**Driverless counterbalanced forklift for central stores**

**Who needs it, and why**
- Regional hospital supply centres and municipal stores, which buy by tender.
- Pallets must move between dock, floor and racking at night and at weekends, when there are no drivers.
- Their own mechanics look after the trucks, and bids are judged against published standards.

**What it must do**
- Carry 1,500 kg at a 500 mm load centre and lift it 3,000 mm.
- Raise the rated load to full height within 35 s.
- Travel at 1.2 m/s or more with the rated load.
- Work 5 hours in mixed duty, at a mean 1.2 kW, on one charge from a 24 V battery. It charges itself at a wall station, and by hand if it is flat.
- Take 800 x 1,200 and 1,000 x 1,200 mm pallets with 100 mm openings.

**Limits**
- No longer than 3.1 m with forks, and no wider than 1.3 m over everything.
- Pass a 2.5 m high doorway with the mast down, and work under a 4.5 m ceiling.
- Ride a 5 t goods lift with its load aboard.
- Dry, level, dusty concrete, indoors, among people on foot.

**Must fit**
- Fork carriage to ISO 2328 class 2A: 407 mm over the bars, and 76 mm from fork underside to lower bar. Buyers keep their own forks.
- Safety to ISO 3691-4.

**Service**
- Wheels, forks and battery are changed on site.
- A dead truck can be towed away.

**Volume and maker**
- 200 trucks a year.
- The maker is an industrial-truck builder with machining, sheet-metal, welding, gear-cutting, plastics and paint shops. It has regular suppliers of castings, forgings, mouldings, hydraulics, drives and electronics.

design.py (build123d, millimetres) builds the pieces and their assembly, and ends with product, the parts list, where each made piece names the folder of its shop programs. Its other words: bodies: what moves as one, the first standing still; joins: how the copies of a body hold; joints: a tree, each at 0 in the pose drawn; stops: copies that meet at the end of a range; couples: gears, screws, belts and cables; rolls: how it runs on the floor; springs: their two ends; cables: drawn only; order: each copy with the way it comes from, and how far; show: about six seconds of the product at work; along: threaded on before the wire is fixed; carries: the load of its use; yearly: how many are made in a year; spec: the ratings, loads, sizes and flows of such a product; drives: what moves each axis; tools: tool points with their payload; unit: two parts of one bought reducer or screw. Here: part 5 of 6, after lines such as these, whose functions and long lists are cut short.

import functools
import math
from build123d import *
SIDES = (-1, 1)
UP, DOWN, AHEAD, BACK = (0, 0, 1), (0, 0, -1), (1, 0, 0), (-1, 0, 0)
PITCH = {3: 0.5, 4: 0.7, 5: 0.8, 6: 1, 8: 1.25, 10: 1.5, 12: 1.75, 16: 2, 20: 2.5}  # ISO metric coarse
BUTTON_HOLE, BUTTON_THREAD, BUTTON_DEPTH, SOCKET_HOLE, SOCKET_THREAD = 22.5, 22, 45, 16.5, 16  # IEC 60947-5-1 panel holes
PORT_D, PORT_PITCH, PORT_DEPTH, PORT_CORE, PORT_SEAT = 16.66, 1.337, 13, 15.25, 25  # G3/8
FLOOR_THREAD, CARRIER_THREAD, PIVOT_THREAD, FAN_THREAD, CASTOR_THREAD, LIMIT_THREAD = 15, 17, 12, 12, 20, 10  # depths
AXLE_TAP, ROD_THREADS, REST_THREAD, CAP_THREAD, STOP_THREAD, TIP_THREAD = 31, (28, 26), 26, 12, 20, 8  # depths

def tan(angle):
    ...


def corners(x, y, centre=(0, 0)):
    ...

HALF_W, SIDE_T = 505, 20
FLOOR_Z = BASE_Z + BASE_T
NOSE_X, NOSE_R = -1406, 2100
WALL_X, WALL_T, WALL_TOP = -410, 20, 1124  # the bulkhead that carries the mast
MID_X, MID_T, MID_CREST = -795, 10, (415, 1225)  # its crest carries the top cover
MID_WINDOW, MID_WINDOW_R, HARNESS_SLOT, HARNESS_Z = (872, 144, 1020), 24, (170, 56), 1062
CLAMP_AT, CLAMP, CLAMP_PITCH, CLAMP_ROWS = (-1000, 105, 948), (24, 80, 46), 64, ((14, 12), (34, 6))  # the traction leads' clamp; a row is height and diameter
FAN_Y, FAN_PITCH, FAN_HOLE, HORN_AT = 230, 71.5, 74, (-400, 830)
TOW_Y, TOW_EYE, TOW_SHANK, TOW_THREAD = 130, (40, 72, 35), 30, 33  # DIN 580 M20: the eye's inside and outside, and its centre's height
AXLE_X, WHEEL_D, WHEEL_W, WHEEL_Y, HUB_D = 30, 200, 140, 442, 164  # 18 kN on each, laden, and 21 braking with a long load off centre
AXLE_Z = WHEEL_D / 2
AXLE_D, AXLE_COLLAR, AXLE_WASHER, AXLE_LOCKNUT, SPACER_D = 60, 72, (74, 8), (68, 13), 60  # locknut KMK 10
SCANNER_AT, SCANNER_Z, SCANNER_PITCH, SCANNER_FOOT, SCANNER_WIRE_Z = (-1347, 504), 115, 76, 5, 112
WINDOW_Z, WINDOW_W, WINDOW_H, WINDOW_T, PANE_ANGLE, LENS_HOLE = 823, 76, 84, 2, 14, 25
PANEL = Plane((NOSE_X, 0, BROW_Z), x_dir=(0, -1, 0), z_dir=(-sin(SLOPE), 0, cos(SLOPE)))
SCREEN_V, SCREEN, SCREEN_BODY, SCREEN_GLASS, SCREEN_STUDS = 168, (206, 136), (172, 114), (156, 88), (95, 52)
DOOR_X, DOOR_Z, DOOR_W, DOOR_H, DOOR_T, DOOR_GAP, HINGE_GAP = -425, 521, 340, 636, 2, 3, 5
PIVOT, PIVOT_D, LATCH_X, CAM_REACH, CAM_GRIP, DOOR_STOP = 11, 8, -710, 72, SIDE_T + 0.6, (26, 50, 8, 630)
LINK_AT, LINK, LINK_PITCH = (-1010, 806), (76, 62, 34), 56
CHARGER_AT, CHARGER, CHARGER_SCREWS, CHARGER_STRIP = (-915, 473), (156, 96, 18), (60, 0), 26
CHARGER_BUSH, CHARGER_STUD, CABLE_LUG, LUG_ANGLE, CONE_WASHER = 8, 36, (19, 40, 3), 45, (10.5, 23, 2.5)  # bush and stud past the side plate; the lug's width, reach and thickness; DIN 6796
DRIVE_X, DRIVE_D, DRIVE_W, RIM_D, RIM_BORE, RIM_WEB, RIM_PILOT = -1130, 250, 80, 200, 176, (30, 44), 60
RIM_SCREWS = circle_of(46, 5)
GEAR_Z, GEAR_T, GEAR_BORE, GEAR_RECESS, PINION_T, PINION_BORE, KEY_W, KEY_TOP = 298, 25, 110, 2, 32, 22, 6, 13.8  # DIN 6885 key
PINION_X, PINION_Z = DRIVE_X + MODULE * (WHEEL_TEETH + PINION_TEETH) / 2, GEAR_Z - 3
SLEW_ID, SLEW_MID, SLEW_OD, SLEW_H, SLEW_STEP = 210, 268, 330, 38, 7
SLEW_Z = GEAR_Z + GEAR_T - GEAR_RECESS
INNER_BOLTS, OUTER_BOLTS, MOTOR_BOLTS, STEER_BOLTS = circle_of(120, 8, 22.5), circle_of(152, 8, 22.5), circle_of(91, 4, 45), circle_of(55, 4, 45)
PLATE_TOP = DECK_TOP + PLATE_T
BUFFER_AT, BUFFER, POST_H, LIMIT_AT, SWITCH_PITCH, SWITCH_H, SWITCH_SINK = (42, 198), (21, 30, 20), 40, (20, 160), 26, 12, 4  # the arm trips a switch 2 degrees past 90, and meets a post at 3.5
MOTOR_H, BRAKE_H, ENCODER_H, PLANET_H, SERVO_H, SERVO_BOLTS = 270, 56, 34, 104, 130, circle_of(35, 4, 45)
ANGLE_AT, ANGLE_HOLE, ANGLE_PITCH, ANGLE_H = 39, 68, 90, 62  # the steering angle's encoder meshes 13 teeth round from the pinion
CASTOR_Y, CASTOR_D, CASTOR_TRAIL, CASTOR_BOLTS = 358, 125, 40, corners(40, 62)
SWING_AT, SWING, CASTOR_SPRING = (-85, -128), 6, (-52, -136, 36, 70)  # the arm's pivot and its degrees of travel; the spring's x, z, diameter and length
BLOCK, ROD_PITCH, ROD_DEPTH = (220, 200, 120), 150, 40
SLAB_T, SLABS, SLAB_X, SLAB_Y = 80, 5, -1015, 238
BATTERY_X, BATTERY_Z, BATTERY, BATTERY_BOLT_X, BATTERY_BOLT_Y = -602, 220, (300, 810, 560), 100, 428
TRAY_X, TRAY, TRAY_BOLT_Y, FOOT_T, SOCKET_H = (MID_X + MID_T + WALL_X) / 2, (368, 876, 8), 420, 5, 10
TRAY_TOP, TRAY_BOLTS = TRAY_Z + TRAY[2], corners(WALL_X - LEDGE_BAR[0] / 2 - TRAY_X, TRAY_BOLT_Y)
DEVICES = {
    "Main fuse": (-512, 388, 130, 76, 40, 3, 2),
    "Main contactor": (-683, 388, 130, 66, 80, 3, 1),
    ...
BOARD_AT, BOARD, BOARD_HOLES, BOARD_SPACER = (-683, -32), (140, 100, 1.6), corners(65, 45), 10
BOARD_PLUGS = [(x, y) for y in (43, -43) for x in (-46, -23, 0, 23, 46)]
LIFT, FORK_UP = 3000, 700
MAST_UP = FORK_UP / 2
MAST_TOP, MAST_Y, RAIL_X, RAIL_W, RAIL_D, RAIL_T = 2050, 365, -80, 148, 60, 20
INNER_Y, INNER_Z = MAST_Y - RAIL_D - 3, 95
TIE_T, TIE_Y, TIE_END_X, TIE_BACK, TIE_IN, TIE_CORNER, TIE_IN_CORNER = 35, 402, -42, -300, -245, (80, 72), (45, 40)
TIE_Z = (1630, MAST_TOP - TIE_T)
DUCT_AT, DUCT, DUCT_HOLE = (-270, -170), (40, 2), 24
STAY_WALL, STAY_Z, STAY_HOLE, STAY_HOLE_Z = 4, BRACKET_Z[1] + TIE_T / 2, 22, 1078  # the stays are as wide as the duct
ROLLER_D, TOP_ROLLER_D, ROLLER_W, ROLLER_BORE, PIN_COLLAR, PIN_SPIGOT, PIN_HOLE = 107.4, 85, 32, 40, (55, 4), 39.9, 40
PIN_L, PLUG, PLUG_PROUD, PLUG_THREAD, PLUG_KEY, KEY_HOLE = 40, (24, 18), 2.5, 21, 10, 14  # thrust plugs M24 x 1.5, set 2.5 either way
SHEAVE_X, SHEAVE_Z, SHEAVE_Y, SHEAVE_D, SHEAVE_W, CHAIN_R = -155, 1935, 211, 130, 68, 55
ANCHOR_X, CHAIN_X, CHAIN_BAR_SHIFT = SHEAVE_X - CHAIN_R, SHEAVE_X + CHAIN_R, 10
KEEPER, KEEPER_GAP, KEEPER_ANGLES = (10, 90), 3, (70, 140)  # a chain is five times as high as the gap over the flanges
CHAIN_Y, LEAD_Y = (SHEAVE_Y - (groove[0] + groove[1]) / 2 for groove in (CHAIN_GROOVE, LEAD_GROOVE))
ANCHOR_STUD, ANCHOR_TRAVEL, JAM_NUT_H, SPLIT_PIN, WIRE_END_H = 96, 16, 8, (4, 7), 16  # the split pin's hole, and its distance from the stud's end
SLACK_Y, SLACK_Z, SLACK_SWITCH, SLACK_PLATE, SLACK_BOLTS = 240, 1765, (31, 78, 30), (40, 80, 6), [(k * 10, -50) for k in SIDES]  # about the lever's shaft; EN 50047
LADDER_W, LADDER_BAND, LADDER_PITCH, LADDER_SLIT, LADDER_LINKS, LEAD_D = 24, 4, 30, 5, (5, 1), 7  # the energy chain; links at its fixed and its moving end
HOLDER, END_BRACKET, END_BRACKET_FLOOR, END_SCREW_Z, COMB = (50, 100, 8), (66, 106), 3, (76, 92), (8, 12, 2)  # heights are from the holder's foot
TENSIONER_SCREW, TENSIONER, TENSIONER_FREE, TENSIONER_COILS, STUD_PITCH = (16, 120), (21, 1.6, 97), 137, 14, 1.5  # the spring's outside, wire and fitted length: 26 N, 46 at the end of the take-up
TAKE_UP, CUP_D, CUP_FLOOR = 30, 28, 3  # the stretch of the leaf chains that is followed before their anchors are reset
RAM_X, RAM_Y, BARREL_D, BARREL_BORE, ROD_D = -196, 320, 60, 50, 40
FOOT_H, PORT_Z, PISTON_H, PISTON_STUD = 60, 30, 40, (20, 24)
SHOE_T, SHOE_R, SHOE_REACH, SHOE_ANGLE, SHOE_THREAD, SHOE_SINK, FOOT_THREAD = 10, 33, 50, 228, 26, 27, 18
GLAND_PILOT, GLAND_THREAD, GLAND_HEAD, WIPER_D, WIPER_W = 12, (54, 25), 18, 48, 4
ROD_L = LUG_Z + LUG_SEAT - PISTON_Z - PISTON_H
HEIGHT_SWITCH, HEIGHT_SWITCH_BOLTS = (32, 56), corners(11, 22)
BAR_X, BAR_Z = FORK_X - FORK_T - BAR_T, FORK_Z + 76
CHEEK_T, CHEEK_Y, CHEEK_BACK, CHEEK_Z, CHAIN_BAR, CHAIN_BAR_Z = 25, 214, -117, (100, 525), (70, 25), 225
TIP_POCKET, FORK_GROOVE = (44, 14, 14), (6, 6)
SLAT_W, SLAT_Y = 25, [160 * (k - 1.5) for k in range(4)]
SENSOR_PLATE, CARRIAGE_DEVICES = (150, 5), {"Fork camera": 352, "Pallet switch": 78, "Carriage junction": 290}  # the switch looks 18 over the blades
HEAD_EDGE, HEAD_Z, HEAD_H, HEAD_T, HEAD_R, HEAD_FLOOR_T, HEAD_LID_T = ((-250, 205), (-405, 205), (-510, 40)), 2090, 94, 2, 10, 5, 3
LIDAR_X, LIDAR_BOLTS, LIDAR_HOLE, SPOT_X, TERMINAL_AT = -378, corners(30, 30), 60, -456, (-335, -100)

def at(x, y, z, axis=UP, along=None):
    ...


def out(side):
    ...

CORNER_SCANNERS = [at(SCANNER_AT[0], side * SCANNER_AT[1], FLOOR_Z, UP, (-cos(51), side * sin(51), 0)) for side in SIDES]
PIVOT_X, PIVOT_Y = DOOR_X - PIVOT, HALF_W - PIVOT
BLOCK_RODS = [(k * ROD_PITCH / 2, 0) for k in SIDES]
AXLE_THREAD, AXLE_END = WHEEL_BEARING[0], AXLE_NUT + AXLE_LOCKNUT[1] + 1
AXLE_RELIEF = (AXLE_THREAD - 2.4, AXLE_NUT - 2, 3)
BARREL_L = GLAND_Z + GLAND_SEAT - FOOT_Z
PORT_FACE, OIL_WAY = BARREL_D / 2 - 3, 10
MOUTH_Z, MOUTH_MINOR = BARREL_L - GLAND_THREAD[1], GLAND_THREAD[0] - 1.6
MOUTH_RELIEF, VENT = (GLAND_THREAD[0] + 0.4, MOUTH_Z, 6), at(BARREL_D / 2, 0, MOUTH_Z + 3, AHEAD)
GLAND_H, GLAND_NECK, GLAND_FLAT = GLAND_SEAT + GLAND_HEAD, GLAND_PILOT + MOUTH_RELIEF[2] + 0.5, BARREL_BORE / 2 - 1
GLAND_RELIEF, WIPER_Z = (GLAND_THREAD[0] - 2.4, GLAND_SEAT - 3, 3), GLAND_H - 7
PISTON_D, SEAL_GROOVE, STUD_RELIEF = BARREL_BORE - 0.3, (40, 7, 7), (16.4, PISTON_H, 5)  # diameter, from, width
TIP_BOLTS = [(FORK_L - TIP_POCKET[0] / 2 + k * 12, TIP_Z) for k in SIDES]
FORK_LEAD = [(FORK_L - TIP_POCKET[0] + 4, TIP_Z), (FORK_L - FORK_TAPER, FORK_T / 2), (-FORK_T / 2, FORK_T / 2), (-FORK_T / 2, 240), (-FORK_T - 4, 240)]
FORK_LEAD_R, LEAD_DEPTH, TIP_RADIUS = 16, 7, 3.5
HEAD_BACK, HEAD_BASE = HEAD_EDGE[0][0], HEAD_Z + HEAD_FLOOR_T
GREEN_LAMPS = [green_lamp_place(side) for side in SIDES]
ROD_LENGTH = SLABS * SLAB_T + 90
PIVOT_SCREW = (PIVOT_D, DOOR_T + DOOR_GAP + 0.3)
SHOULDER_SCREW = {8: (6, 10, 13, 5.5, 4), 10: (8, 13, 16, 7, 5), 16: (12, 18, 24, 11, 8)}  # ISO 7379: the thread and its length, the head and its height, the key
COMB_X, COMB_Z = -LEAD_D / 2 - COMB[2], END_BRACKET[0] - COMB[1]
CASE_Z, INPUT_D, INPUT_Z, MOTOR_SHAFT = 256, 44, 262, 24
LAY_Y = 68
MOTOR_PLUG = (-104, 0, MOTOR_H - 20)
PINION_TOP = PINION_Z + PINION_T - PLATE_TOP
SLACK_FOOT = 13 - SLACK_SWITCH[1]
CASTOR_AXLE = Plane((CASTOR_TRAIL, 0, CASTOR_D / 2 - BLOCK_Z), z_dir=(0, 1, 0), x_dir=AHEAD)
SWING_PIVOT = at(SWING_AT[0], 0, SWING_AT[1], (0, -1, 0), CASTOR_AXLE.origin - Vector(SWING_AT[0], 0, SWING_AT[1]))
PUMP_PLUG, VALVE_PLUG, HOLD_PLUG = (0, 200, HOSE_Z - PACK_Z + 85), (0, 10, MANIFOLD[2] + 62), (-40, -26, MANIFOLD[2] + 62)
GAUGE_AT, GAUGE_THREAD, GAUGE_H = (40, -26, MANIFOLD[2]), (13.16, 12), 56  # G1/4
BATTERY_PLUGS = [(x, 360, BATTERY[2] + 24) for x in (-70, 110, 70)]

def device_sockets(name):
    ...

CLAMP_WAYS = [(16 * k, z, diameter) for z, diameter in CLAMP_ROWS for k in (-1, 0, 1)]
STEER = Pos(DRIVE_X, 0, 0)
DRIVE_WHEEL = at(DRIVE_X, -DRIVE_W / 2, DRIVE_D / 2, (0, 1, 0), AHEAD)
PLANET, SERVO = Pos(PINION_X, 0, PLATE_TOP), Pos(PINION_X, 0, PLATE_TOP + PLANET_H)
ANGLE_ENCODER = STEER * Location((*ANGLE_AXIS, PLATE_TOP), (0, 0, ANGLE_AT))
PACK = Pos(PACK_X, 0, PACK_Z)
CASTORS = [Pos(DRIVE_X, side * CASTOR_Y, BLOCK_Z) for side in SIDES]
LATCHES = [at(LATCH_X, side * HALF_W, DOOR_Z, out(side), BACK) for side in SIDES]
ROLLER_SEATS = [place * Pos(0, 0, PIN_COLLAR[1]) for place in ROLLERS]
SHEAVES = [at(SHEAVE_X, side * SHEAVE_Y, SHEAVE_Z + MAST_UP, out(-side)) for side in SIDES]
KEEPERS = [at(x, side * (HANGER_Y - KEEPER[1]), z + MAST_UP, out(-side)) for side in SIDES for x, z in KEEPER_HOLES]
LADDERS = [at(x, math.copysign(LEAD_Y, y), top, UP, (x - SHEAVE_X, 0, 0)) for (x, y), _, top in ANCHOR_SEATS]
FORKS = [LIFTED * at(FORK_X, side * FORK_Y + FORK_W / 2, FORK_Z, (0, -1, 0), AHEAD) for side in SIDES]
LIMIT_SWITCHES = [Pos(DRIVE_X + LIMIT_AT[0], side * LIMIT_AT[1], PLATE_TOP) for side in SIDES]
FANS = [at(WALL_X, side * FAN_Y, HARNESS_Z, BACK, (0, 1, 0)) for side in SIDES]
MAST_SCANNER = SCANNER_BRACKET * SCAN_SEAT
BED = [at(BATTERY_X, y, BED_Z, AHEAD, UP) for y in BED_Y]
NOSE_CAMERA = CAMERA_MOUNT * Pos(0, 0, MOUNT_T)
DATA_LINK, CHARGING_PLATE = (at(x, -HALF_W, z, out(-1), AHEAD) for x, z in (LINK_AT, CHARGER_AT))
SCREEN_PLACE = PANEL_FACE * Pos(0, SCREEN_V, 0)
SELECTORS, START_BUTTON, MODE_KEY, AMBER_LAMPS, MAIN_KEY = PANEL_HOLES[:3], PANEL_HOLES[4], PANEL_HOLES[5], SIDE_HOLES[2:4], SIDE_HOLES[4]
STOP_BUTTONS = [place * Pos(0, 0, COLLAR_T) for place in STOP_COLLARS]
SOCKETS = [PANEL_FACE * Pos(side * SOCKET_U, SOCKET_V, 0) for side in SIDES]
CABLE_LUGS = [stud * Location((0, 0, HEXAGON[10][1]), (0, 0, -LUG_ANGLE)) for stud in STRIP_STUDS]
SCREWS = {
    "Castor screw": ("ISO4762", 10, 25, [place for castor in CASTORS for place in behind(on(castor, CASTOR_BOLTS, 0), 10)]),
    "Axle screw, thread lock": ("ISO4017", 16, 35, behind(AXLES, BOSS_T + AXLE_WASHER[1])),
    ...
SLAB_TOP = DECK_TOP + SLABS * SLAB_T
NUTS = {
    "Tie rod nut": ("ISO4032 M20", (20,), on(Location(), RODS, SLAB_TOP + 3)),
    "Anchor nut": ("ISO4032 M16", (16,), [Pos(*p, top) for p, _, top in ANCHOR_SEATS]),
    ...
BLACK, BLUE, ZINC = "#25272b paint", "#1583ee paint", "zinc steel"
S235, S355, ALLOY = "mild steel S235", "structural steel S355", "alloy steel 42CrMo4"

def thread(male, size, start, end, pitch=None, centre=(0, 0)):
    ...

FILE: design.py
def threads(points, size, start, end, male=False):
    return [thread(male, size, start, end, centre=p) for p in points]


def side_thread(size, pitch, face, depth, z):
    """A tapped hole that runs in along -x."""
    return {"male": False, "d": size, "pitch": pitch, "from": [face, 0, z], "to": [face - depth, 0, z]}


def made(material, finish, *names, **more):
    return {name: {"folder": name.lower().replace(" ", "_"), "material": material, "finish": finish, **more} for name in names}


def bought(name, finish, grams, **more):
    return {"bought": name, "finish": finish, "grams": grams, **more}


def fitting(name, finish, size=BUTTON_THREAD):
    return bought(name, finish, 70, threads=[thread(True, size, 0, -30, 1.5)])


def shoulder_screw(name, grams, shoulder, length):
    size, tip = SHOULDER_SCREW[shoulder][:2]
    return bought(name, ZINC, grams, threads=[thread(True, size, -length, -length - tip)])


GEARBOX = "helical and bevel wheel gearbox 28:1, 700 N m, oil bath, taper roller bearings"
TRACTION = "AC traction motor 24 V 3 kW 3000 rpm with 20 N m spring-applied brake, latching hand release and two-channel encoder"
PLANETARY = "planetary gearbox 50:1, size 90, 110 N m"
STEERING = "servo motor 24 V 400 W 3000 rpm with absolute encoder"
SLEWING = "slewing bearing 330 x 210 x 45, four-point contact, lip-sealed"
ANGLE_UNIT = "two-channel absolute encoder 24 V with measuring pinion, module 3, 20 teeth"
LOAD_TYRE = "press-on tyre 200 x 140 - 164, cast polyurethane 95 Shore A on a steel band, 2380 kg at 6 km/h"
DRIVE_TYRE = "press-on tyre 250 x 80 - 200, cast polyurethane 92 Shore A on a steel band, 1700 kg at 6 km/h"
RAM = "single-acting lift cylinder 50 / 40 x 1500, 160 bar, port G3/8"
CASTOR = "sprung swivel castor 125 x 44, polyurethane, 500 kg; spring 255 N/mm, adjustable, set to 1070 N, which is 300 N at the wheel"
FORK = "forged fork arm ISO 2328 2A 100 x 40 x 1070, 1000 kg at 500, with hooks, lever lock, sensor pocket and cable channel"
BED_UNIT = "conveyor roller 50 x 240 with ball bearings, shaft 14 with flats, 160 kg"
ENERGY_CHAIN = "energy chain 15 x 24, radius 55, with split crossbars, and open end brackets with strain relief"
SLACK_UNIT = "limit switch with roller lever 24 V, two contacts"
POWER_PACK = "hydraulic power pack 24 V 3 kW, 12 L/min, 10 L tank, with relief valve set to 125 bar, and check, holding and lowering valves"
SCANNER = "safety laser scanner 270 degrees, field 3 m, 24 V 4 W"
LATCH = "quarter-turn handle latch with friction detent"
AMBER, BLUE_SPOT, HMI, CHARGING = "amber flashing lamp 24 V 2 W", "blue warning spot 24 V 10 W", "touch screen 7 inch, PoE 7 W", "charging contact plate 24 V 100 A"
PIECES = {
    **made(S235, BLACK, "Base plate", "Near side plate", "Far side plate", "Mudguard", "Near nose skirt", "Far nose skirt", "Nose hatch", "Hatch lug", "Jacking pad", "Mast bulkhead", "Middle bulkhead", "Deck", "Tray ledge", "Battery guide", "Battery sill",
           "Door stop", "Nose strip", "Top strip", "Bumper carrier", "Counterweight slab", "Pump bracket", "Harness arm", "Upper duct", "Switch plate", "Slack switch plate", "Scanner bracket", "Sensor plate",
           "Backrest strap", "Backrest hoop", "Backrest rail", "Backrest slat", "Head riser", "Head floor", "Head wall", "Head back", "Head lid"),
    **made(S355, BLACK, "Leg plate", "Axle boss", "Drive plate", "Near outer rail", "Far outer rail", "Inner rail", "Carriage stop", "Top tie", "Middle tie", "Mast stay", "Mast bracket", "Mast flange", "Inner tie", "Bridge", "Sheave hanger",
           "Ram lug", "Ram bracket", "Ram collar", "Anchor plate", "Sheave pin", "Ram shoe", "Carriage plate", "Chain bar", "Carriage bar", "Wheel hub", "Drive rim", "Hub cap"),
    **made("wear steel 450 HB", BLACK, "Track bar"),
    **made(S235, BLACK, "Castor block", threads=threads(BLOCK_RODS, 20, BLOCK[2], BLOCK[2] - ROD_DEPTH) + threads(CASTOR_BOLTS, 10, 0, CASTOR_THREAD)),
    **made(S355, BLACK, "Roller pin", threads=[thread(False, PLUG[0], PIN_L, PIN_L - PLUG_THREAD, STUD_PITCH)]),
    **made("phosphor bronze", "bronze", "Thrust plug", threads=[thread(True, PLUG[0], 0, -PLUG[1], STUD_PITCH)]),
    **made("steel C45", "blackened steel", "Sheave"),
    **made(ALLOY, "blackened steel", "Axle", threads=[thread(True, AXLE_THREAD, AXLE_END, sum(AXLE_RELIEF[1:]), 1.5)]),
    **made(ALLOY, "blackened steel", "Steering gear", "Steering pinion"),  # quenched and tempered as sold
    **made(S235, ZINC, "Axle washer", "Stop arm", "Battery packer", "Mast shim", "Ram shim", "Energy chain holder"),
    **made(S355, ZINC, "Arm spacer", "Stop post", "Wheel spacer", "Tensioner cup"),
    **made("spring steel", "steel", "Tensioner spring"),
    **made("steel DC01", BLACK, "Door"),
    **made("ABS", BLUE, "Nose cover", "Top cover"),
    **made("ABS", "black plastic", "Camera mount", "Seam gutter"),
    **made("acrylic", "#1f6cb4 plastic", "Camera window"),  # tinted, clear to the camera's infrared
    **made("aluminium 5052-H32", "#17181c paint", "Control panel"),
    **made("aluminium 5052-H32", "aluminium", "Electrical plate", "Canopy"),
    **made("FR4", "green plastic", "Signal board"),
    **{name: {"bought": f"{standard} M{size}x{length}", "finish": ZINC} for name, (standard, size, length, _) in SCREWS.items()},
    **{name: {"bought": kind} if kind.startswith("ISO") else {"bought": kind, "finish": ZINC, "threads": [thread(False, size[0], 0, size[2], 1.5)]} for name, (kind, size, _) in NUTS.items()},
    "Tie rod": {"bought": f"ROD M20x{ROD_LENGTH}"},
    "Tie rod washer": {"bought": "ISO7089 M20"},
    "Panel washer": bought("large washer ISO 7093 5.3 x 15 x 1.2", ZINC, 1.5),
    "Pinion washer": bought("shaft end washer 8.4 x 32 x 3", ZINC, 17),
    "Mast washer": bought("heavy washer ISO 7349 17 x 40 x 6", ZINC, 48),
    "Collar washer": {"bought": "ISO7089 M10"},
    "Strip nut": {"bought": "ISO4032 M10", "finish": "brass", "material": "brass CW617N"},
    "Lug nut": {"bought": "ISO4032 M10", "finish": "brass", "material": "brass CW617N"},
    "Conical washer": bought("conical spring washer DIN 6796 10.5 x 23 x 2.5, drawn flat", "blackened steel", 6, material="spring steel"),
    "Cable lug": bought("tinned crimp lug 25 mm2, M10", "tin", 18, material="copper"),
    "Cable tie": bought("cable tie 3.6 x 100", "black plastic", 0.5, flexible=True, material="PA6"),
    "Anchor split pin": bought("split pin ISO 1234 4 x 28", ZINC, 3, set=True),  # its legs are opened once it is in
    "Towing eye": bought("eye bolt DIN 580 M20", ZINC, 450, threads=[thread(True, 20, 0, -TOW_SHANK)]),
    "Door pivot, thread lock": shoulder_screw("shoulder screw 8 x 5, M6", 10, *PIVOT_SCREW),
    "Chain keeper, thread lock": shoulder_screw("shoulder screw ISO 7379 10 x 90, M8", 70, *KEEPER),
    "Tensioner screw, thread lock": shoulder_screw("shoulder screw ISO 7379 16 x 120, M12", 240, *TENSIONER_SCREW),
    "Lid spacer": bought("hexagon spacer M5 x 94", ZINC, 40, threads=[thread(True, 5, 0, -6), thread(False, 5, HEAD_H, HEAD_H - 11)]),
    "Board spacer": bought("hexagon spacer M3 x 10", "brass", 2, threads=[thread(True, 3, 0, -6), thread(False, 3, BOARD_SPACER, BOARD_SPACER - 7)]),
    "Contact edge": bought("safety contact edge 38 x 30, two channels", "#34363a plastic", 3200, material="rubber"),
    "Load tyre": bought(LOAD_TYRE, "#a9a28a plastic", 1280, material="TPU"),
    "Load tyre band": bought(LOAD_TYRE, "blackened steel", 2920),
    "Drive tyre": bought(DRIVE_TYRE, "#a9a28a plastic", 1380, material="TPU"),
    "Drive tyre band": bought(DRIVE_TYRE, "blackened steel", 2020),
    "Castor plate": bought(CASTOR, ZINC, 2000),
    "Castor fork": bought(CASTOR, ZINC, 2600),
    "Castor arm": bought(CASTOR, ZINC, 900),
    "Castor spring": bought(CASTOR, "red paint", 250, material="spring steel"),
    "Castor wheel": bought(CASTOR, "#a9a28a plastic", 1900),
    "Wheel bearing inner": bought("ball bearing 6210-2RS C3 50 x 90 x 20", "steel", 170),
    "Wheel bearing outer": bought("ball bearing 6210-2RS C3 50 x 90 x 20", "steel", 290),
    "Sheave bearing inner": bought("ball bearing 6207-2RS C3 35 x 72 x 17", "steel", 100),
    "Sheave bearing outer": bought("ball bearing 6207-2RS C3 35 x 72 x 17", "steel", 190),
    "Top roller inner": bought("mast roller bearing 40 x 85 x 32", "steel", 240),
    "Top roller": bought("mast roller bearing 40 x 85 x 32", "steel", 780),
    "Mast roller inner": bought("mast roller bearing 40 x 107.4 x 32", "steel", 240),
    "Mast roller": bought("mast roller bearing 40 x 107.4 x 32", "steel", 1600),
    "Wheel locknut": bought("self-locking bearing nut KMK 10, M50x1.5", "steel", 160, threads=[thread(False, AXLE_THREAD, 0, AXLE_LOCKNUT[1], 1.5)]),
    "Sheave bore circlip": bought("circlip DIN 472 72 x 2.5", "blackened steel", 18, flexible=True, material="spring steel"),
    "Roller circlip": bought("circlip DIN 471 40 x 1.75", "blackened steel", 6, flexible=True, material="spring steel"),
    "Sheave pin circlip": bought("circlip DIN 471 35 x 1.5", "blackened steel", 4, flexible=True, material="spring steel"),
    "Slewing outer ring": bought(SLEWING, "steel", 8200, threads=threads(OUTER_BOLTS, 10, SLEW_STEP + SLEW_H, SLEW_STEP + SLEW_H - 24)),
    "Slewing inner ring": bought(SLEWING, "steel", 6300),
    "Gearbox case": bought(GEARBOX, "#4b5057 paint", 24000, threads=threads(INNER_BOLTS, 10, GEAR_Z, GEAR_Z - 28)),
    "Gearbox input": bought(GEARBOX, "steel", 600),
    "Gearbox layshaft": bought(GEARBOX, "steel", 900),
    "Gearbox output": bought(GEARBOX, "steel", 4500, threads=threads(RIM_SCREWS, 12, 0, 20)),
    "Traction motor": bought(TRACTION, "aluminium", 19000),
    "Traction rotor": bought(TRACTION, "steel", 9000),
    "Traction brake": bought(TRACTION, "blackened steel", 3500),
    "Traction encoder": bought(TRACTION, "black plastic", 200),
    "Planetary case": bought(PLANETARY, "aluminium", 3000, threads=threads(SERVO_BOLTS, 5, PLANET_H, PLANET_H - 14)),
    "Planetary output": bought(PLANETARY, "steel", 1300, threads=[thread(False, 8, PINION_TOP - PINION_T + 1, PINION_TOP - 10)]),
    "Planetary input": bought(PLANETARY, "steel", 200),
    "Steering motor": bought(STEERING, "black paint", 1200),
    "Steering rotor": bought(STEERING, "steel", 450),
    "Angle encoder": bought(ANGLE_UNIT, "aluminium", 450),
    "Angle pinion": bought(ANGLE_UNIT, "steel", 350),
    "Steering buffer": bought("rubber buffer sleeve 21 x 30 x 20", "black rubber", 9, material="rubber"),
    "Steering limit switch": bought("inductive limit switch 24 V, 5 mm range", "#e07818 plastic", 30),
    "Height switch": bought("photoelectric limit switch 24 V", "black plastic", 40, threads=threads(HEIGHT_SWITCH_BOLTS, 4, 0, SWITCH_H)),
    "Height encoder": bought("two-channel absolute draw-wire encoder 3.5 m, 24 V", "aluminium", 700),
    "Slack chain switch": bought(SLACK_UNIT, "black plastic", 80, threads=threads(SLACK_BOLTS, 4, 0, 12)),
    "Slack switch lever": bought(SLACK_UNIT, ZINC, 25),
    "Chain anchor": bought("leaf chain anchor M16 for BL534, drilled for a split pin", "blackened steel", 330, threads=[thread(True, 16, 0, -ANCHOR_STUD)]),
    "Energy chain fixed end": bought(ENERGY_CHAIN, "#3a3d44 plastic", 35),
    "Energy chain moving end": bought(ENERGY_CHAIN, "#3a3d44 plastic", 15),
    "Wire end": bought("draw-wire end with M5 stud", ZINC, 5, threads=[thread(True, 5, 0, -8)]),
    "Fork": bought(FORK, BLACK, 48000, material=ALLOY, threads=threads(TIP_BOLTS, 3, TIP_POCKET[2], TIP_POCKET[2] + TIP_THREAD)),
    "Fork lock": bought(FORK, ZINC, 90),
    "Pressure transmitter": bought("two-channel pressure transmitter 24 V, 250 bar, G1/4", "stainless steel", 90, threads=[thread(True, GAUGE_THREAD[0], 0, -GAUGE_THREAD[1], PORT_PITCH)]),
    "Ram barrel": bought(RAM, BLACK, 12000, material=S355, threads=[thread(False, GLAND_THREAD[0], BARREL_L, MOUTH_Z + MOUTH_RELIEF[2], 1.5), thread(False, 12, 0, FOOT_THREAD),
                                                                    side_thread(PORT_D, PORT_PITCH, PORT_FACE, PORT_DEPTH, PORT_Z), side_thread(5, PITCH[5], BARREL_D / 2, 2.8, VENT.position.Z)]),
    "Ram gland": bought(RAM, BLACK, 400, material="cast iron", threads=[thread(True, GLAND_THREAD[0], GLAND_NECK, GLAND_RELIEF[1], 1.5)]),
    "Ram rod": bought(RAM, "chrome", 15500, material="steel C45", threads=[thread(False, PISTON_STUD[0], 0, ROD_THREADS[0]), thread(False, 12, ROD_L, ROD_L - ROD_THREADS[1])]),
    "Ram piston": bought(RAM, "cast iron", 570, material="cast iron", threads=[thread(True, PISTON_STUD[0], PISTON_H + PISTON_STUD[1], PISTON_H + STUD_RELIEF[2])]),
    "Ram breather": bought(RAM, "brass", 0.4, threads=[thread(True, 5, 0, -3)]),
    "Piston seal": bought(RAM, "blue rubber", 5, material="rubber NBR"),
    "Rod wiper": bought(RAM, "black rubber", 3, material="rubber NBR"),
    "Hose-burst valve": bought("hose-burst valve G3/8", ZINC, 90, threads=[thread(True, PORT_D, 0, 2 - PORT_DEPTH, PORT_PITCH)]),
    "Hose tee": bought("hydraulic tee block G3/8", ZINC, 600),
    "Hose grommet": bought("rubber grommet 36 x 22 x 20", "black rubber", 20, material="rubber"),
    "Pump hose grommet": bought("rubber grommet 36 x 22 x 10", "black rubber", 14, material="rubber"),
    "Head grommet": bought("rubber grommet 24 x 19 x 4", "black rubber", 4, material="rubber"),
    "Stay grommet": bought("rubber grommet 22 x 17 x 4", "black rubber", 3, material="rubber"),
    "Spot grommet": bought("rubber grommet 10 x 5 x 4", "black rubber", 1, material="rubber"),
    "Edge lead grommet": bought("rubber grommet 9 x 5 x 20", "black rubber", 2, material="rubber"),
    "Scanner grommet": bought("rubber grommet 16 x 7 x 10", "black rubber", 4, material="rubber"),
    "Harness grommet": bought("rubber edge grommet for a slot 170 x 56", "black rubber", 45, material="rubber"),
    "Window grommet": bought("rubber edge trim for 10 thick plate, 2 m", "black rubber", 190, material="rubber"),
    "Cable clamp": bought("split cable clamp block, three ways of 12 and three of 6", "black plastic", 80),
    "Seam seal": bought("self-adhesive foam tape 16 x 4", "black rubber", 6, material="foam"),
    "Crest strip": bought("self-adhesive foam tape 10 x 4.7", "black rubber", 5, material="foam"),
    "Battery roller shaft": bought(BED_UNIT, ZINC, 400),
    "Battery roller": bought(BED_UNIT, ZINC, 650),
    "Power pack": bought(POWER_PACK, "#8d939b paint", 30000, threads=[thread(False, GAUGE_THREAD[0], GAUGE_AT[2], GAUGE_AT[2] - GAUGE_THREAD[1] - 3, PORT_PITCH, GAUGE_AT[:2])]),
    "Battery": bought("lithium iron phosphate traction battery 24 V 350 Ah with BMS, thermistors and charging socket, in a steel case ballasted to the 230 kg of a lead battery", "#59606a paint", 230000),
    "Main fuse": bought("fuse holder, 250 A main, 125 A charging, 40 A steering and 15 A logic fuse", "black plastic", 500),
    "Main contactor": bought("contactor 24 V 250 A with mirror contact", "black plastic", 900),
    "Second contactor": bought("contactor 24 V 250 A with mirror contact", "black plastic", 900),
    "Charge contactor": bought("two-pole contactor 24 V 125 A with mirror contact", "black plastic", 700),
    "Traction controller": bought("AC motor controller 24 V 375 A, CAN, with safe torque off and precharge", "#30343a plastic", 2000),
    "Pump controller": bought("pump motor controller 24 V 275 A, CAN, with enable input, precharge and proportional valve output", "#30343a plastic", 2000),
    "Steering drive": bought("servo drive 24 V 60 A peak, CAN, with safe torque off and precharge", "#30343a plastic", 500),
    "Converter": bought("DC/DC converter 24 V to 24 V 300 W", "aluminium", 700),
    "Safety controller": bought("safety controller 24 V, two channels, with speed monitor and 2 A outputs", "#e6c319 plastic", 700),
    "Computer": bought("navigation computer 24 V 40 W, CAN and Ethernet", "aluminium", 1800),
    "Network switch": bought("PoE Ethernet switch with Wi-Fi client 24 V 8 W, with a step-up supply for five IEEE 802.3af ports of 15.4 W", "#3c5a8a paint", 800),
    "Fan": bought("fan 80 x 25, 24 V 2 W, with guard", "black plastic", 90),
    "Horn": bought("voice horn 24 V 10 W", "black plastic", 250),
    "Safety scanner": bought(SCANNER, "#131417 plastic", 320),
    "Scanner cap": bought(SCANNER, "aluminium", 20),
    "Navigation lidar": bought("navigation lidar 360 degrees, PoE 10 W", "#131417 plastic", 800, threads=threads(LIDAR_BOLTS, 5, 0, 12)),
    "Nose camera": bought("depth camera, PoE 4 W", "black plastic", 120),
    "Fork camera": bought("pallet depth camera, PoE 6 W", "black plastic", 300),
    "Pallet switch": bought("photoelectric pallet switch 24 V", "black plastic", 90),
    "Carriage junction": bought("sensor junction box, four ways", "dark grey plastic", 150),
    "Fork tip sensor": bought("photoelectric sensor 24 V", "black plastic", 15),
    "Head terminal block": bought("plug terminal block, four ways", "grey plastic", 50),
    "Green lamp": fitting("green lamp 24 V 2 W", "#20f090 plastic"),
    "Blue spot": bought(BLUE_SPOT, "black paint", 300, threads=[thread(True, 8, 0, 16)]),
    "Blue spot lens": bought(BLUE_SPOT, "#2038ff plastic", 20),
    "Amber lamp": fitting(AMBER, "#d8d8d8 plastic"),
    "Amber lens": bought(AMBER, "#f08a14 plastic", 30),
    "Stop button": fitting("emergency stop button 22 mm, two channels", "#d0231c plastic"),
    "Stop collar": bought("stop button collar 60", "#f0c419 plastic", 5),
    "Main key switch": fitting("key switch 22 mm 24 V 16 A", "chrome"),
    "Mode key switch": fitting("key selector 22 mm", "chrome"),
    "Selector": fitting("selector switch 22 mm", "#5c6070 plastic"),
    "Start button": fitting("lit push button 22 mm", "#18e0a0 plastic"),
    "Service socket": fitting("panel socket M16, USB", "#5c6070 plastic", SOCKET_THREAD),
    "Pendant socket": fitting("panel socket M16, eight poles, for a hold-to-run pendant", "#5c6070 plastic", SOCKET_THREAD),
    "Touch screen": bought(HMI, "#4a4f66 plastic", 600, threads=threads(corners(*SCREEN_STUDS), 4, 0, -10, male=True)),
    "Screen glass": bought(HMI, "#eef2ff plastic", 50),
    "Charger data link": bought("infrared data link, PoE 3 W", "#0e0f12 plastic", 150),
    "Charging plate": bought(CHARGING, "#3a3c42 plastic", 400),

    "Charging strip": bought(CHARGING, "nickel silver", 200, threads=[thread(True, 10, -SIDE_T - CHARGER_STUD, -SIDE_T)]),
    "Latch housing": fitting(LATCH, "chrome") | {"threads": [thread(True, BUTTON_THREAD, 0, 2 - SIDE_T, 1.5)]},
    "Latch handle": bought(LATCH, "chrome", 130, threads=[thread(False, 5, -CAM_GRIP - 3.8, 10 - CAM_GRIP)]),
    "Latch cam": bought("latch cam 72, square 8", ZINC, 50),
}


def each(name, *numbers):
    return [f"{name}-{number}" for number in numbers or (1,)]


def first(name, count):
    return each(name, *range(1, count + 1))


def every(*names):
    """All copies of these screws and nuts."""
    return [copy for name in names for copy in first(name, len((SCREWS.get(name) or NUTS[name])[-1]))]


def one(*names, number=1):
    return [f"{name}-{number}" for name in names]


def both(*names):
    return [copy for name in names for copy in first(name, 2)]


def xyz(point):
    return [round(value, 3) + 0 for value in point]


def spot(place, x=0, y=0, z=0):
    return (place * Pos(x, y, z)).position


def normal(place):
    return xyz(spot(place, z=1) - spot(place))


PAIR = ((1, -1, "near"), (2, 1, "far"))
ROLLER_NAMES = [f"{where} {hand} roller" for where in ("top", "foot", "lower carriage", "upper carriage") for _, _, hand in PAIR]
ROLLER_RINGS = [(f"Top roller inner-{n}", f"Top roller-{n}") for n in (1, 2)] + [(f"Mast roller inner-{n}", f"Mast roller-{n}") for n in range(1, 7)]
ROLLER_BODIES = ["chassis"] * 2 + ["inner mast"] * 2 + ["carriage"] * 4


def roller_seats(*numbers):
    return [copy for n in numbers for copy in (*one("Roller pin", "Roller circlip", "Thrust plug", number=n), ROLLER_RINGS[n - 1][0])]


def bearings(name, n):
    return each(name, 2 * n - 1, 2 * n)


BODIES = {
    "chassis": one("Base plate"),
    "steering": one("Slewing inner ring", "Steering gear", "Gearbox case", "Traction motor", "Traction brake", "Traction encoder", "Stop arm") + both("Arm spacer")
    + every("Inner ring screw", "Arm screw", "Motor screw"),
    "drive wheel": one("Gearbox output", "Drive rim", "Drive tyre", "Drive tyre band") + every("Rim screw, thread lock"),
    "layshaft": one("Gearbox layshaft"),
    "traction rotor": one("Traction rotor", "Gearbox input"),
    "pinion": one("Planetary output", "Steering pinion", "Pinion washer", "Pinion screw, thread lock"),
    "steering rotor": one("Steering rotor", "Planetary input"),
    "angle pinion": one("Angle pinion"),
    **{f"battery roller {n}": each("Battery roller", n) for n in range(1, len(BED) + 1)},
    "inner mast": both("Inner rail", "Track bar", "Carriage stop", "Inner tie", "Sheave hanger", "Ram lug", "Sheave pin", "Sheave pin circlip", "Ram rod", "Ram piston", "Piston seal") + one("Bridge")
    + first("Sheave bearing inner", 4) + first("Chain keeper, thread lock", len(KEEPERS)) + roller_seats(3, 4) + every("Ram head screw", "Carriage stop screw"),
    "carriage": both("Carriage plate", "Carriage bar", "Fork", "Fork lock", "Fork tip sensor", "Backrest strap", "Energy chain moving end", "Holder screw, thread lock") + first("Backrest slat", len(SLAT_Y))
    + one("Chain bar", "Wire end", "Sensor plate", *CARRIAGE_DEVICES, "Backrest hoop", "Backrest rail") + roller_seats(5, 6, 7, 8)
    + [copy for name in ("Chain anchor", "Anchor nut", "Anchor lock nut", "Anchor jam nut", "Anchor split pin", "Energy chain holder", "Cable tie") for copy in each(name, 3, 4)]
    + each("End bracket screw", 5, 6, 7, 8) + every("Carriage device screw", "Tip sensor screw", "Backrest screw, thread lock"),
    **{name: [rings[1]] for name, rings in zip(ROLLER_NAMES, ROLLER_RINGS)},
}


def hinge(name, base, place, **more):
    return {"name": name, "type": "hinge", "on": base, "moves": name, "at": xyz(place.position), "axis": normal(place), **more}


STEER_RANGE, DOOR_SWING = 90, 100
LIFT_RANGE = [-MAST_UP, LIFT / 2 - MAST_UP]
JOINTS = [
    hinge("steering", "chassis", STEER * Pos(0, 0, SLEW_Z), range=[-STEER_RANGE, STEER_RANGE]),
    hinge("drive wheel", "steering", DRIVE_WHEEL * Pos(0, 0, DRIVE_W / 2)),
    hinge("layshaft", "steering", STEER * Pos(0, LAY_Y, INPUT_Z)),
    hinge("traction rotor", "steering", STEER * Pos(0, 0, SLEW_Z)),
    hinge("pinion", "chassis", Pos(PINION_X, 0, PINION_Z)),
    hinge("steering rotor", "chassis", SERVO),
    hinge("angle pinion", "chassis", ANGLE_ENCODER),
    *[hinge(f"battery roller {n}", "chassis", place) for n, place in enumerate(BED, 1)],
    {"name": "lift", "type": "slide", "on": "chassis", "moves": "inner mast", "at": [RAIL_X, 0, INNER_Z + MAST_UP], "axis": UP, "range": LIFT_RANGE},
    {"name": "carriage", "type": "slide", "on": "inner mast", "moves": "carriage", "at": [RAIL_X, 0, CHAIN_BAR_Z + FORK_UP], "axis": UP, "range": LIFT_RANGE},
    *[hinge(name, base, seat * Pos(0, 0, ROLLER_W / 2)) for name, base, seat in zip(ROLLER_NAMES, ROLLER_BODIES, ROLLER_SEATS)],
]
for n, side, hand in PAIR:
    BODIES |= {
        f"{hand} load wheel": one("Wheel hub", "Load tyre", "Load tyre band", "Hub cap", number=n) + bearings("Wheel bearing outer", n) + each("Hub cap screw", 3 * n - 2, 3 * n - 1, 3 * n),
        f"{hand} castor": one("Castor fork", "Castor spring", number=n),
        f"{hand} castor arm": each("Castor arm", n),
        f"{hand} castor wheel": each("Castor wheel", n),
        f"{hand} sheave": one("Sheave", "Sheave bore circlip", number=n) + bearings("Sheave bearing outer", n),
        f"{hand} tensioner": one("Energy chain holder", "Energy chain fixed end", "Cable tie", "Tensioner cup", "Tensioner screw, thread lock", number=n) + each("End bracket screw", 2 * n - 1, 2 * n),
        f"{hand} door": one("Door", "Latch housing", "Latch nut", number=n),
        f"{hand} latch": one("Latch handle", "Latch cam", "Cam screw, thread lock", number=n),
    }
    JOINTS += [
        hinge(f"{hand} load wheel", "chassis", at(AXLE_X, side * (WHEEL_Y + WHEEL_W / 2), AXLE_Z, out(1))),
        hinge(f"{hand} castor", "chassis", CASTORS[n - 1]),
        hinge(f"{hand} castor arm", f"{hand} castor", CASTORS[n - 1] * SWING_PIVOT, range=[0, SWING]),
        hinge(f"{hand} castor wheel", f"{hand} castor arm", CASTORS[n - 1] * CASTOR_AXLE.location),
        hinge(f"{hand} sheave", "inner mast", SHEAVES[n - 1] * Pos(0, 0, SHEAVE_W / 2)),
        {"name": f"{hand} tensioner", "type": "slide", "on": "chassis", "moves": f"{hand} tensioner", "at": xyz(spot(LADDERS[n - 1])), "axis": UP, "range": [0, TAKE_UP]},
        hinge(f"{hand} door", "chassis", at(PIVOT_X, side * PIVOT_Y, DOOR_Z, (0, 0, -side)), range=[0, DOOR_SWING], after={f"{hand} latch": 90}, holds_by="hand"),
        hinge(f"{hand} latch", f"{hand} door", LATCHES[n - 1], range=[0, 90], holds_by=one("Latch housing", "Latch handle", number=n)),
    ]


def joined(how, copy, *others):
    return [[copy, other, how] for other in others]


JOINS = [
    *joined("weld", "Base plate-1", *one("Near side plate", "Far side plate", "Near nose skirt", "Far nose skirt", "Mast bulkhead", "Middle bulkhead"), *both("Battery guide", "Leg plate", "Axle boss"),
            *first("Jacking pad", 4)),
    *joined("weld", "Nose hatch-1", *both("Hatch lug")),
    *[join for sill in both("Battery sill") for join in joined("weld", sill, *both("Battery guide"))],
    *[join for shaft in first("Battery roller shaft", len(BED)) for join in joined("rests", shaft, *both("Battery guide"))],
    *joined("weld", "Middle bulkhead-1", "Deck-1", "Tray ledge-1"),
    *joined("weld", "Mast bulkhead-1", "Tray ledge-2", *both("Leg plate")),
    *joined("weld", "Middle tie-1", "Upper duct-1", *both("Mast stay", "Ram bracket", "Slack switch plate")),
    *joined("weld", "Mast bracket-2", *both("Mast stay")),
    *joined("weld", "Top tie-1", "Upper duct-1"),
    *joined("weld", "Scanner bracket-1", "Far outer rail-1", "Top tie-1"),
    *joined("weld", "Sensor plate-1", *both("Carriage bar")),
    *joined("weld", "Head floor-1", "Head wall-1", "Head back-1"),
    *joined("weld", "Head wall-1", "Head back-1"),
    *[join for slat in first("Backrest slat", len(SLAT_Y)) for join in joined("weld", slat, "Backrest rail-1", "Backrest hoop-1")],
    *joined("press", "Drive tyre band-1", "Drive rim-1"),
    *joined("glue", "Contact edge-1", "Bumper carrier-1"),
    *joined("glue", "Nose cover-1", "Camera window-1", "Camera mount-1", "Seam gutter-1"),
    *joined("glue", "Seam seal-1", "Seam gutter-1"),
    *joined("glue", "Crest strip-1", "Middle bulkhead-1"),
]
for n, side, hand in PAIR:
    JOINS += [
        *joined("weld", f"{hand.title()} side plate-1", *one(f"{hand.title()} nose skirt", "Mast bulkhead", "Middle bulkhead", "Deck"),
                *one("Leg plate", "Mudguard", "Door stop", "Nose strip", "Top strip", number=n)),
        *joined("weld", f"Leg plate-{n}", *one("Axle boss", "Mudguard", number=n)),
        *joined("weld", f"{hand.title()} outer rail-1", "Top tie-1", "Middle tie-1", *both("Mast bracket"), *one("Switch plate", "Roller pin", number=n)),
        *joined("weld", f"Mast bracket-{n}", f"Mast flange-{n}"),
        *joined("weld", f"Inner rail-{n}", "Bridge-1", *both("Inner tie"), *one("Track bar", "Ram lug", number=n), f"Roller pin-{n + 2}"),
        *joined("weld", f"Sheave hanger-{n}", "Bridge-1", *one("Inner rail", "Ram lug", "Sheave pin", number=n)),
        *joined("weld", f"Carriage plate-{n}", "Chain bar-1", *both("Carriage bar"), *each("Roller pin", n + 4, n + 6)),
        *joined("weld", f"Backrest strap-{n}", "Backrest hoop-1", "Backrest rail-1"),
        *joined("press", f"Load tyre band-{n}", f"Wheel hub-{n}"),
        *joined("press", f"Wheel hub-{n}", *bearings("Wheel bearing outer", n)),
        *joined("press", f"Stop post-{n}", f"Steering buffer-{n}"),
        *joined("press", f"Sheave-{n}", *bearings("Sheave bearing outer", n)),
        *joined("snap", f"Sheave bore circlip-{n}", f"Sheave-{n}"),
        *joined("snap", f"Sheave pin circlip-{n}", f"Sheave pin-{n}"),
        *joined("tie", f"Cable tie-{n}", f"Energy chain fixed end-{n}"),
        *joined("tie", f"Cable tie-{n + 2}", f"Energy chain moving end-{n}"),
    ]
for n, (inner, _) in enumerate(ROLLER_RINGS, 1):
    JOINS += joined("press", f"Roller pin-{n}", inner) + joined("snap", f"Roller circlip-{n}", f"Roller pin-{n}")

# ---------------------------------------------------------------- cables, hoses and chains
# Power rail: battery 24 V 350 Ah, 250 A fuse, main and second contactor in series, 35 mm2 leads; full travel and lift are not run together. It feeds
#   the traction controller (375 A): three phases to the traction motor (160 A, 375 A peak), and a lead to the first channel of its encoder;
#   the pump controller (275 A): two leads to the pump motor (150 A), one to the lowering valve (1 A), which shuts without current;
#   a 40 A fuse and the steering drive (60 A peak): one lead with power and encoder cores to the steering motor (21 A), one to each steering limit switch.
# Charging rail: contact strips 24 V 100 A, two-pole charge contactor, 125 A fuse, battery; 25 mm2. Both strips are dead until the contactor closes:
#   its coil lies between an output of the safety controller, which also reads its mirror contact, and the signal board's switch, so neither closes it alone.
#   A flat battery is charged by hand at its own socket behind the near door, whatever the key and the contactors do.
# Logic rail: 15 A fuse, key switch, converter 24 V 12 A. It feeds
#   the key input of each of the three drives, which wakes it and precharges its capacitors before the contactors close;
#   the safety controller. Inputs: three stop buttons, start button, mode key, the pendant's enabling switch and stop, contact edge, four scanners, two height switches, two slack chain switches, the carriage's sensors,
#     and on two channels each the traction encoder, the angle encoder, the height encoder and the pressure transmitter.
#     Outputs: each contactor's coil, with its mirror contact read back in the same lead; the torque-off or enable input of each drive; the brake (2 A); the holding valve (1 A).
#     A stop drops them all, and one welded contact bars the next start.
#     It picks the scanners' fields by speed and steering angle. It holds 0.3 m/s when the truck runs forks first with a load, when the forks stand over 500,
#     and when they stand under 200, where the carriage hides the fork-side scanner; travel height is 300.
#     Under 200 the mast's scanner watches the floor ahead of the fork tips, and with a load that low the truck is barred from running forks first.
#     The rated load stands at 91 bar and rises at 100 to 105, or 109 off centre; over 120 bar the controller stops the lift, and the relief valve opens at 125.
#     It weighs each load once the lift stands, and does not travel with one that stands at over 100 bar (1,680 kg).
#     A slack chain ends the lowering at once, and the truck stands until it is reset by hand.
#     With the mode key on manual it mutes the scanners, and runs at 0.3 m/s while the pendant's enabling switch is held. Without power, the brake is released by hand and the truck is towed;
#   the computer: the service socket, and the CAN bus to pendant, signal board, steering drive, both controllers and battery; it has the fork height from the safety controller;
#   the network switch (45 W with its loads), whose five PoE ports of 15.4 W feed the screen with the selectors (7 W), the lidar (10), the cameras (4 and 6) and the charger's data link (3);
#   the signal board (4 A): head lamps, amber lamps, fans, horn, the start button's lamp and the low side of the charge contactor's coil.
RED, DARK, GREY, ORANGE, YELLOW, VIOLET = "red rubber", "black rubber", "grey rubber", "orange rubber", "yellow rubber", "#6a3fa0 rubber"
BOARD_PLUG_H, DOWN_X = 7, -232


def cable(diameter, finish, *way, radius=None):
    """Runs from corner to corner, bent to four diameters; a fourth number is that corner's radius, and a body's name hands the corners after it to that body."""
    body, stations, radii = "chassis", [], []
    for item in way:
        if isinstance(item, str):
            body = item
        else:
            x, y, z, *own = item
            stations.append((body, Vector(x, y, z)))
            radii.append(own[0] if own else radius or 4 * diameter)
    legs = [b - a for (_, a), (_, b) in zip(stations, stations[1:])]
    through = [(*stations[0], legs[0])]
    for (body, corner), bend, before, after in zip(stations[1:], radii[1:], legs, legs[1:]):
        cut = bend * tan(before.get_angle(after) / 2)
        through += [(body, corner - before.normalized() * cut, before), (body, corner + after.normalized() * cut, after)]
    through.append((*stations[-1], legs[-1]))
    kept = [through[0], *[b for a, b in zip(through, through[1:]) if (b[1] - a[1]).length > 0.5]]
    return {"d": diameter, "finish": finish, "through": [[body, xyz(point), xyz(heading.normalized())] for body, point, heading in kept]}


def socket(name, number):
    if name == "Signal board":
        return Vector(*BOARD_AT, TRAY_TOP + BOARD_SPACER + BOARD[2] + BOARD_PLUG_H) + Vector(BOARD_PLUGS[number])
    return Vector(*DEVICES[name][:2], TRAY_TOP + DEVICES[name][4] + SOCKET_H) + Vector(device_sockets(name)[number])


def rise(name, number, lane):
    """From a socket up to that height."""
    point = socket(name, number)
    return [point, (point.X, point.Y, lane)]


def link(diameter, finish, start, end, lane):
    return cable(diameter, finish, *rise(*start, lane), *rise(*end, lane)[::-1])


def drop(point, lane):
    return [(point.X, point.Y, lane), point]


def to_battery(diameter, finish, start, plug, lane):
    end = Vector(BATTERY_X, 0, BATTERY_Z) + Vector(BATTERY_PLUGS[plug])
    y = TRAY[1] / 2 + 12
    return cable(diameter, finish, *rise(*start, lane), (end.X, y, lane), (end.X, y, end.Z - 12), end + Vector(0, 18, -12))


def to_panel(finish, start, place, lane, depth=BUTTON_DEPTH, diameter=4):
    """To the back of a part of the control panel."""
    back = spot(place, z=-depth)
    return cable(diameter, finish, *rise(*start, lane), back - PANEL.z_dir * ((back.Z - lane) / PANEL.z_dir.Z), back)


def to_side(diameter, finish, start, place, lane, shift=0):
    """To the back of a fitting in a side plate."""
    back, corner = (spot(place, shift, 0, -BUTTON_DEPTH - depth) for depth in (0, 10 * diameter))
    return cable(diameter, finish, *rise(*start, lane), (max(corner.X + 70, MID_X + 90), corner.Y, lane), corner, back)


def to_mast(start, y, z):
    """Out through the slot in the mast's bulkhead."""
    return [*rise(*start, z), (WALL_X - 25, y, z)]


def over_sheave(y):
    top = SHEAVE_Z + MAST_UP + CHAIN_R
    return ["inner mast", (ANCHOR_X, y, top), (CHAIN_X, y, top), "carriage"]


def to_carriage(start, side, name):
    """Up beside the anchor plate, and into and out of the energy chain from the side."""
    y, beside, z, bend = side * LEAD_Y, side * (LEAD_Y - 36), CARRIAGE_DEVICES[name] + FORK_UP, 4 * LEAD_D
    way = [*to_mast(start, side * 42, HARNESS_Z), (-345, side * 42, HARNESS_Z), (ANCHOR_X, beside, HARNESS_Z)]
    fixed = [(ANCHOR_X, beside, TIE_Z[0] + 4, bend), (ANCHOR_X, y, TIE_Z[0] + COMB_Z - 12, bend)]
    low = CHAIN_BAR_Z + CHAIN_BAR[1] + FORK_UP + COMB_Z - bend
    moving = [(CHAIN_X, y, low), (-20, y, low), (60, y, z), (SENSOR_X, y, z)]
    return cable(LEAD_D, DARK, *way, *fixed, *over_sheave(y), *[(*corner, bend) for corner in moving], (SENSOR_X, side * 48, z), radius=CHAIN_R)


def up_duct(start, y, shift, top):
    """Into the near stay, and up through both ties."""
    x, z = DUCT_AT[0] + shift, STAY_HOLE_Z - 2
    return [*to_mast(start, y, z), (-355, y, z), (x, y - 45, z), (x, DUCT_AT[1], z, 21), (x, DUCT_AT[1], top)]


def to_slack_switch(start, side, switch):
    """Up the back of a stay, and round the middle tie."""
    end, stay, z = spot(switch, 0, SLACK_FOOT, SLACK_SWITCH[2] / 2), -side * DUCT_AT[1], HARNESS_Z + 4
    back, clear = DUCT_AT[0] - DUCT[0] / 2 - 3, TIE_BACK - 8
    return cable(4, DARK, *to_mast(start, side * 76, z), (-370, side * 76, z), (-370, stay, z), (back, stay, z), (back, stay, TIE_Z[0] - 130), (clear, end.Y, TIE_Z[0] - 50),
                 (clear, end.Y, end.Z - 20), *drop(end, end.Z - 20))


def to_strip(finish, start, lane, y, lug, straight):
    """Down between the pump's tank and the side plate, into the barrel of its lug."""
    end, corner = (spot(lug, CABLE_LUG[1] + more, 0, 5) for more in (0, straight))
    return cable(10, finish, *rise(*start, lane), (MID_X + 50, y, lane), (CHARGER_AT[0], y, lane), (CHARGER_AT[0], y, 760), (corner.X, corner.Y, 620), corner, end)


def to_corner(side, lane, x, y, shift=0):
    """Over the counterweights and down to a corner of the nose, ending 25 above their top."""
    return [(MID_X + 40, side * (370 + shift), lane), (SLAB_X, side * (370 + shift), lane), (DRIVE_X - 40, side * (400 + shift), SLAB_TOP + 110), (x, y, SLAB_TOP + 25)]


def to_fork_tip(n, side):
    """Between the carriage bars, with a loop that lets the fork be moved to any notch."""
    inside = [(*spot(FORKS[n], x, z, LEAD_DEPTH), FORK_LEAD_R) for x, z in FORK_LEAD[-2::-1]]
    x, (_, y, z, _) = SENSOR_X + 9, inside[0]
    loop = [(x, side * 30, JUNCTION_Z - 17), (x, side * 30, JUNCTION_Z - 90), (x, side * 120, JUNCTION_Z - 90), (x, side * 120, JUNCTION_Z + 110), (SENSOR_X, y, JUNCTION_Z + 110), (SENSOR_X, y, z)]
    return cable(4, DARK, "carriage", *loop, *inside)


def to_traction(finish, start, lane, way, x, y, end):
    """Through its way in the clamp, then down beside the steering axis, with a loop that takes up its turn."""
    across_clamp, height, diameter = CLAMP_WAYS[way]
    held = [(CLAMP_AT[0] + along, CLAMP_AT[1] + across_clamp, CLAMP_AT[2] + height) for along in (60, -62)]
    return cable(diameter, finish, *rise(*start, lane), (MID_X - 45, held[0][1], lane), *held, (DRIVE_X + x, y, held[0][2]), (DRIVE_X + x, y, 860),
                 "steering", (DRIVE_X + end[0], end[1], 740), (DRIVE_X + end[0], end[1], SLEW_Z + end[2]))


FUSE, CONTACTOR, SECOND, CHARGE, TRACTOR, PUMP, SERVO_DRIVE, CONVERTER, SAFETY, COMPUTER, NETWORK = DEVICES
SIGNALS, JUNCTION_Z, SENSOR_X = "Signal board", CARRIAGE_DEVICES["Carriage junction"] + FORK_UP, BAR_X + 18
TERMINALS = [Vector(TERMINAL_AT[0], TERMINAL_AT[1] + y, HEAD_BASE + 22) for y in (-24, -8, 8, 24)]
LAMP_Z = spot(GREEN_LAMPS[0]).Z
SCAN_TURN, SCAN_PLUG = (spot(MAST_SCANNER, x, 6, 24) for x in (-54, -29))
PALLET_LEAD = [(SENSOR_X - 8, 0, CARRIAGE_DEVICES["Carriage junction"] - 17), *[(x, y, 222) for x, y in ((SENSOR_X - 8, 0), (SENSOR_X - 8, 95), (BAR_X - 24, 95))],
               *[(x, y, CARRIAGE_DEVICES["Pallet switch"]) for x, y in ((BAR_X - 24, 95), (SENSOR_X, 95), (SENSOR_X, 25))]]
LADDER_TOPS = [spot(place, z=END_BRACKET[1] + LADDER_LINKS[k // 2] * LADDER_PITCH) for k, place in enumerate(LADDERS)]
CABLES = [
    # power and charging rails
    to_battery(12, RED, (FUSE, 0), 0, 1010),
    to_battery(12, DARK, (PUMP, 11), 2, 1024),
    link(12, RED, (FUSE, 1), (CONTACTOR, 0), 1162),
    link(12, RED, (CONTACTOR, 2), (SECOND, 2), 1164),
    link(12, RED, (SECOND, 0), (TRACTOR, 6), 1026),
    link(12, RED, (TRACTOR, 10), (PUMP, 8), 1052),
    link(12, DARK, (TRACTOR, 7), (PUMP, 6), 1012),
    link(8, RED, (TRACTOR, 10), (FUSE, 3), 1018),
    link(8, RED, (FUSE, 4), (SERVO_DRIVE, 8), 1100),
    link(8, DARK, (TRACTOR, 3), (SERVO_DRIVE, 6), 998),
    link(10, RED, (CHARGE, 2), (FUSE, 5), 1194),
    link(10, DARK, (CHARGE, 5), (PUMP, 7), 1178),
    to_strip(RED, (CHARGE, 1), 1050, -414, CABLE_LUGS[1], 25),
    to_strip(DARK, (CHARGE, 4), 1072, -378, CABLE_LUGS[0], 55),
    # motors
    *[to_traction(ORANGE, (TRACTOR, 4 * k), 1010, k, 0, 14 * (k - 1), (MOTOR_PLUG[0], 26 * (k - 1), MOTOR_PLUG[2])) for k in range(3)],
    to_traction(YELLOW, (SAFETY, 5), 1026, 3, 22, -14, (-46, -12, MOTOR_H + BRAKE_H)),
    to_traction(YELLOW, (SAFETY, 6), 1034, 4, 22, 0, (-12, -4, MOTOR_H + BRAKE_H + ENCODER_H)),
    to_traction(GREY, (TRACTOR, 5), 992, 5, 22, 14, (-12, 10, MOTOR_H + BRAKE_H + ENCODER_H)),
    cable(9, ORANGE, *rise(SERVO_DRIVE, 0, 975), (MID_X - 40, 48, 975), (PINION_X - 130, 48, 975), (PINION_X - 130, 48, 660), (PINION_X, 0, 700), spot(SERVO, z=SERVO_H + 12)),
    cable(5, YELLOW, *rise(SAFETY, 7, 1052), (SLAB_X - 30, 190, 1052), (SLAB_X - 30, 190, 560), *drop(spot(ANGLE_ENCODER, z=ANGLE_H), 560)),
    *[cable(4, GREY, *rise(SERVO_DRIVE, number, 963), (SLAB_X - 20, side * 228, 963), (SLAB_X - 20, side * 228, PLATE_TOP + 6), spot(switch, 0, side * 68, 6),
            spot(switch, 0, side * 19, 6)) for number, side, switch in zip((1, 5), SIDES, LIMIT_SWITCHES)],
    *[cable(12, finish, *rise(PUMP, number, lane), *drop(spot(PACK, *PUMP_PLUG) + Vector(0, y, 0), lane)) for finish, number, lane, y in ((RED, 0, 1028, -18), (DARK, 4, 1028, 18))],
    cable(4, GREY, *rise(PUMP, 1, 1044), *drop(spot(PACK, *VALVE_PLUG), 1044)),
    cable(4, YELLOW, *rise(SAFETY, 17, 1016), *drop(spot(PACK, *HOLD_PLUG), 1016)),
    cable(4, YELLOW, *rise(SAFETY, 8, 996), *drop(spot(PACK * Pos(*GAUGE_AT), z=GAUGE_H), 996)),
    # logic rail and buses
    to_side(6, RED, (FUSE, 2), MAIN_KEY, 1038, 4),
    to_side(6, RED, (CONVERTER, 0), MAIN_KEY, 1000, -4),
    link(6, DARK, (PUMP, 3), (CONVERTER, 4), 1202),
    link(5, GREY, (CONVERTER, 7), (SAFETY, 22), 1082),
    link(5, GREY, (CONVERTER, 1), (COMPUTER, 7), 1044),
    link(5, GREY, (CONVERTER, 8), (NETWORK, 7), 1120),
    link(5, GREY, (CONVERTER, 5), (SIGNALS, 4), 980),
    link(4, RED, (CONVERTER, 6), (TRACTOR, 9), 1170),
    link(4, RED, (CONVERTER, 9), (PUMP, 2), 1196),
    link(4, RED, (CONVERTER, 2), (SERVO_DRIVE, 3), 1202),
    link(4, YELLOW, (SAFETY, 21), (CONTACTOR, 1), 1128),
    link(4, YELLOW, (SAFETY, 19), (SECOND, 1), 1002),
    link(4, YELLOW, (SAFETY, 15), (TRACTOR, 1), 1004),
    link(4, YELLOW, (SAFETY, 18), (PUMP, 5), 1006),
    link(4, YELLOW, (SAFETY, 16), (SERVO_DRIVE, 9), 978),
    link(4, YELLOW, (SAFETY, 25), (CHARGE, 3), 1186),
    link(5, VIOLET, (COMPUTER, 4), (SIGNALS, 0), 976),
    link(5, VIOLET, (COMPUTER, 6), (SERVO_DRIVE, 2), 990),
    link(5, VIOLET, (SERVO_DRIVE, 7), (TRACTOR, 2), 984),
    link(5, VIOLET, (TRACTOR, 11), (PUMP, 9), 984),
    to_battery(5, VIOLET, (PUMP, 10), 1, 1000),
    link(5, GREY, (COMPUTER, 3), (NETWORK, 0), 972),
    link(5, GREY, (SAFETY, 2), (NETWORK, 6), 982),
    # signal board
    link(4, GREY, (SIGNALS, 9), (CHARGE, 0), 1086),
    to_side(4, GREY, (SIGNALS, 5), AMBER_LAMPS[0], 1020),
    to_side(4, GREY, (SIGNALS, 6), AMBER_LAMPS[1], 1062),
    cable(4, GREY, *rise(SIGNALS, 7, 985), (MID_X - 22, HORN_AT[0] + 25, 985), (MID_X - 22, HORN_AT[0] + 25, HORN_AT[1] + 31)),
    to_panel(GREY, (SIGNALS, 3), START_BUTTON * Pos(6, 0, 0), 1024),
    *[cable(4, GREY, *rise(SIGNALS, number, 1144), *drop(spot(fan, 0, 0, 12) + Vector(0, 0, 40), 1144)) for number, fan in zip((1, 2), FANS)],
    # stop buttons, panel and nose
    to_side(4, YELLOW, (SAFETY, 0), STOP_BUTTONS[0], 1086),
    to_side(4, YELLOW, (SAFETY, 23), STOP_BUTTONS[1], 1106),
    *[to_panel(YELLOW, (SAFETY, number), place, lane) for number, place, lane in ((1, STOP_BUTTONS[2], 1044), (10, START_BUTTON, 1056), (11, MODE_KEY, 1080))],
    to_panel(GREY, (COMPUTER, 5), SOCKETS[0], 1032),
    to_panel(VIOLET, (COMPUTER, 1), SOCKETS[1] * Pos(3, 0, 0), 1032),
    to_panel(YELLOW, (SAFETY, 26), SOCKETS[1] * Pos(-3, 0, 0), 1044),
    to_panel(GREY, (NETWORK, 4), SCREEN_PLACE, 1064, 32, 5),
    *[cable(4, GREY, spot(place, z=-BUTTON_DEPTH), spot(place, z=-70), spot(SCREEN_PLACE, -60, 40 * k, -70), spot(SCREEN_PLACE, -60, 40 * k, -32)) for k, place in enumerate(SELECTORS, -1)],
    cable(5, GREY, *rise(NETWORK, 5, 992), (DRIVE_X, -90, 992), (NOSE_X + 110, 0, 992), (NOSE_X + 110, 0, WINDOW_Z), spot(NOSE_CAMERA, z=36)),
    cable(5, GREY, *rise(NETWORK, 1, 968), (MID_X - 30, -395, 968), (LINK_AT[0], -445, 968), (LINK_AT[0], -445, LINK_AT[1]), spot(DATA_LINK)),
    *[cable(6, YELLOW, *rise(SAFETY, number, lane), *to_corner(side, lane, *xyz(spot(place, -72))[:2]), spot(place, -72, 0, SCANNER_WIRE_Z - FLOOR_Z), spot(place, -29, 0, SCANNER_WIRE_Z - FLOOR_Z))
      for number, lane, side, place in zip((3, 20), (1008, 1078), SIDES, CORNER_SCANNERS)],
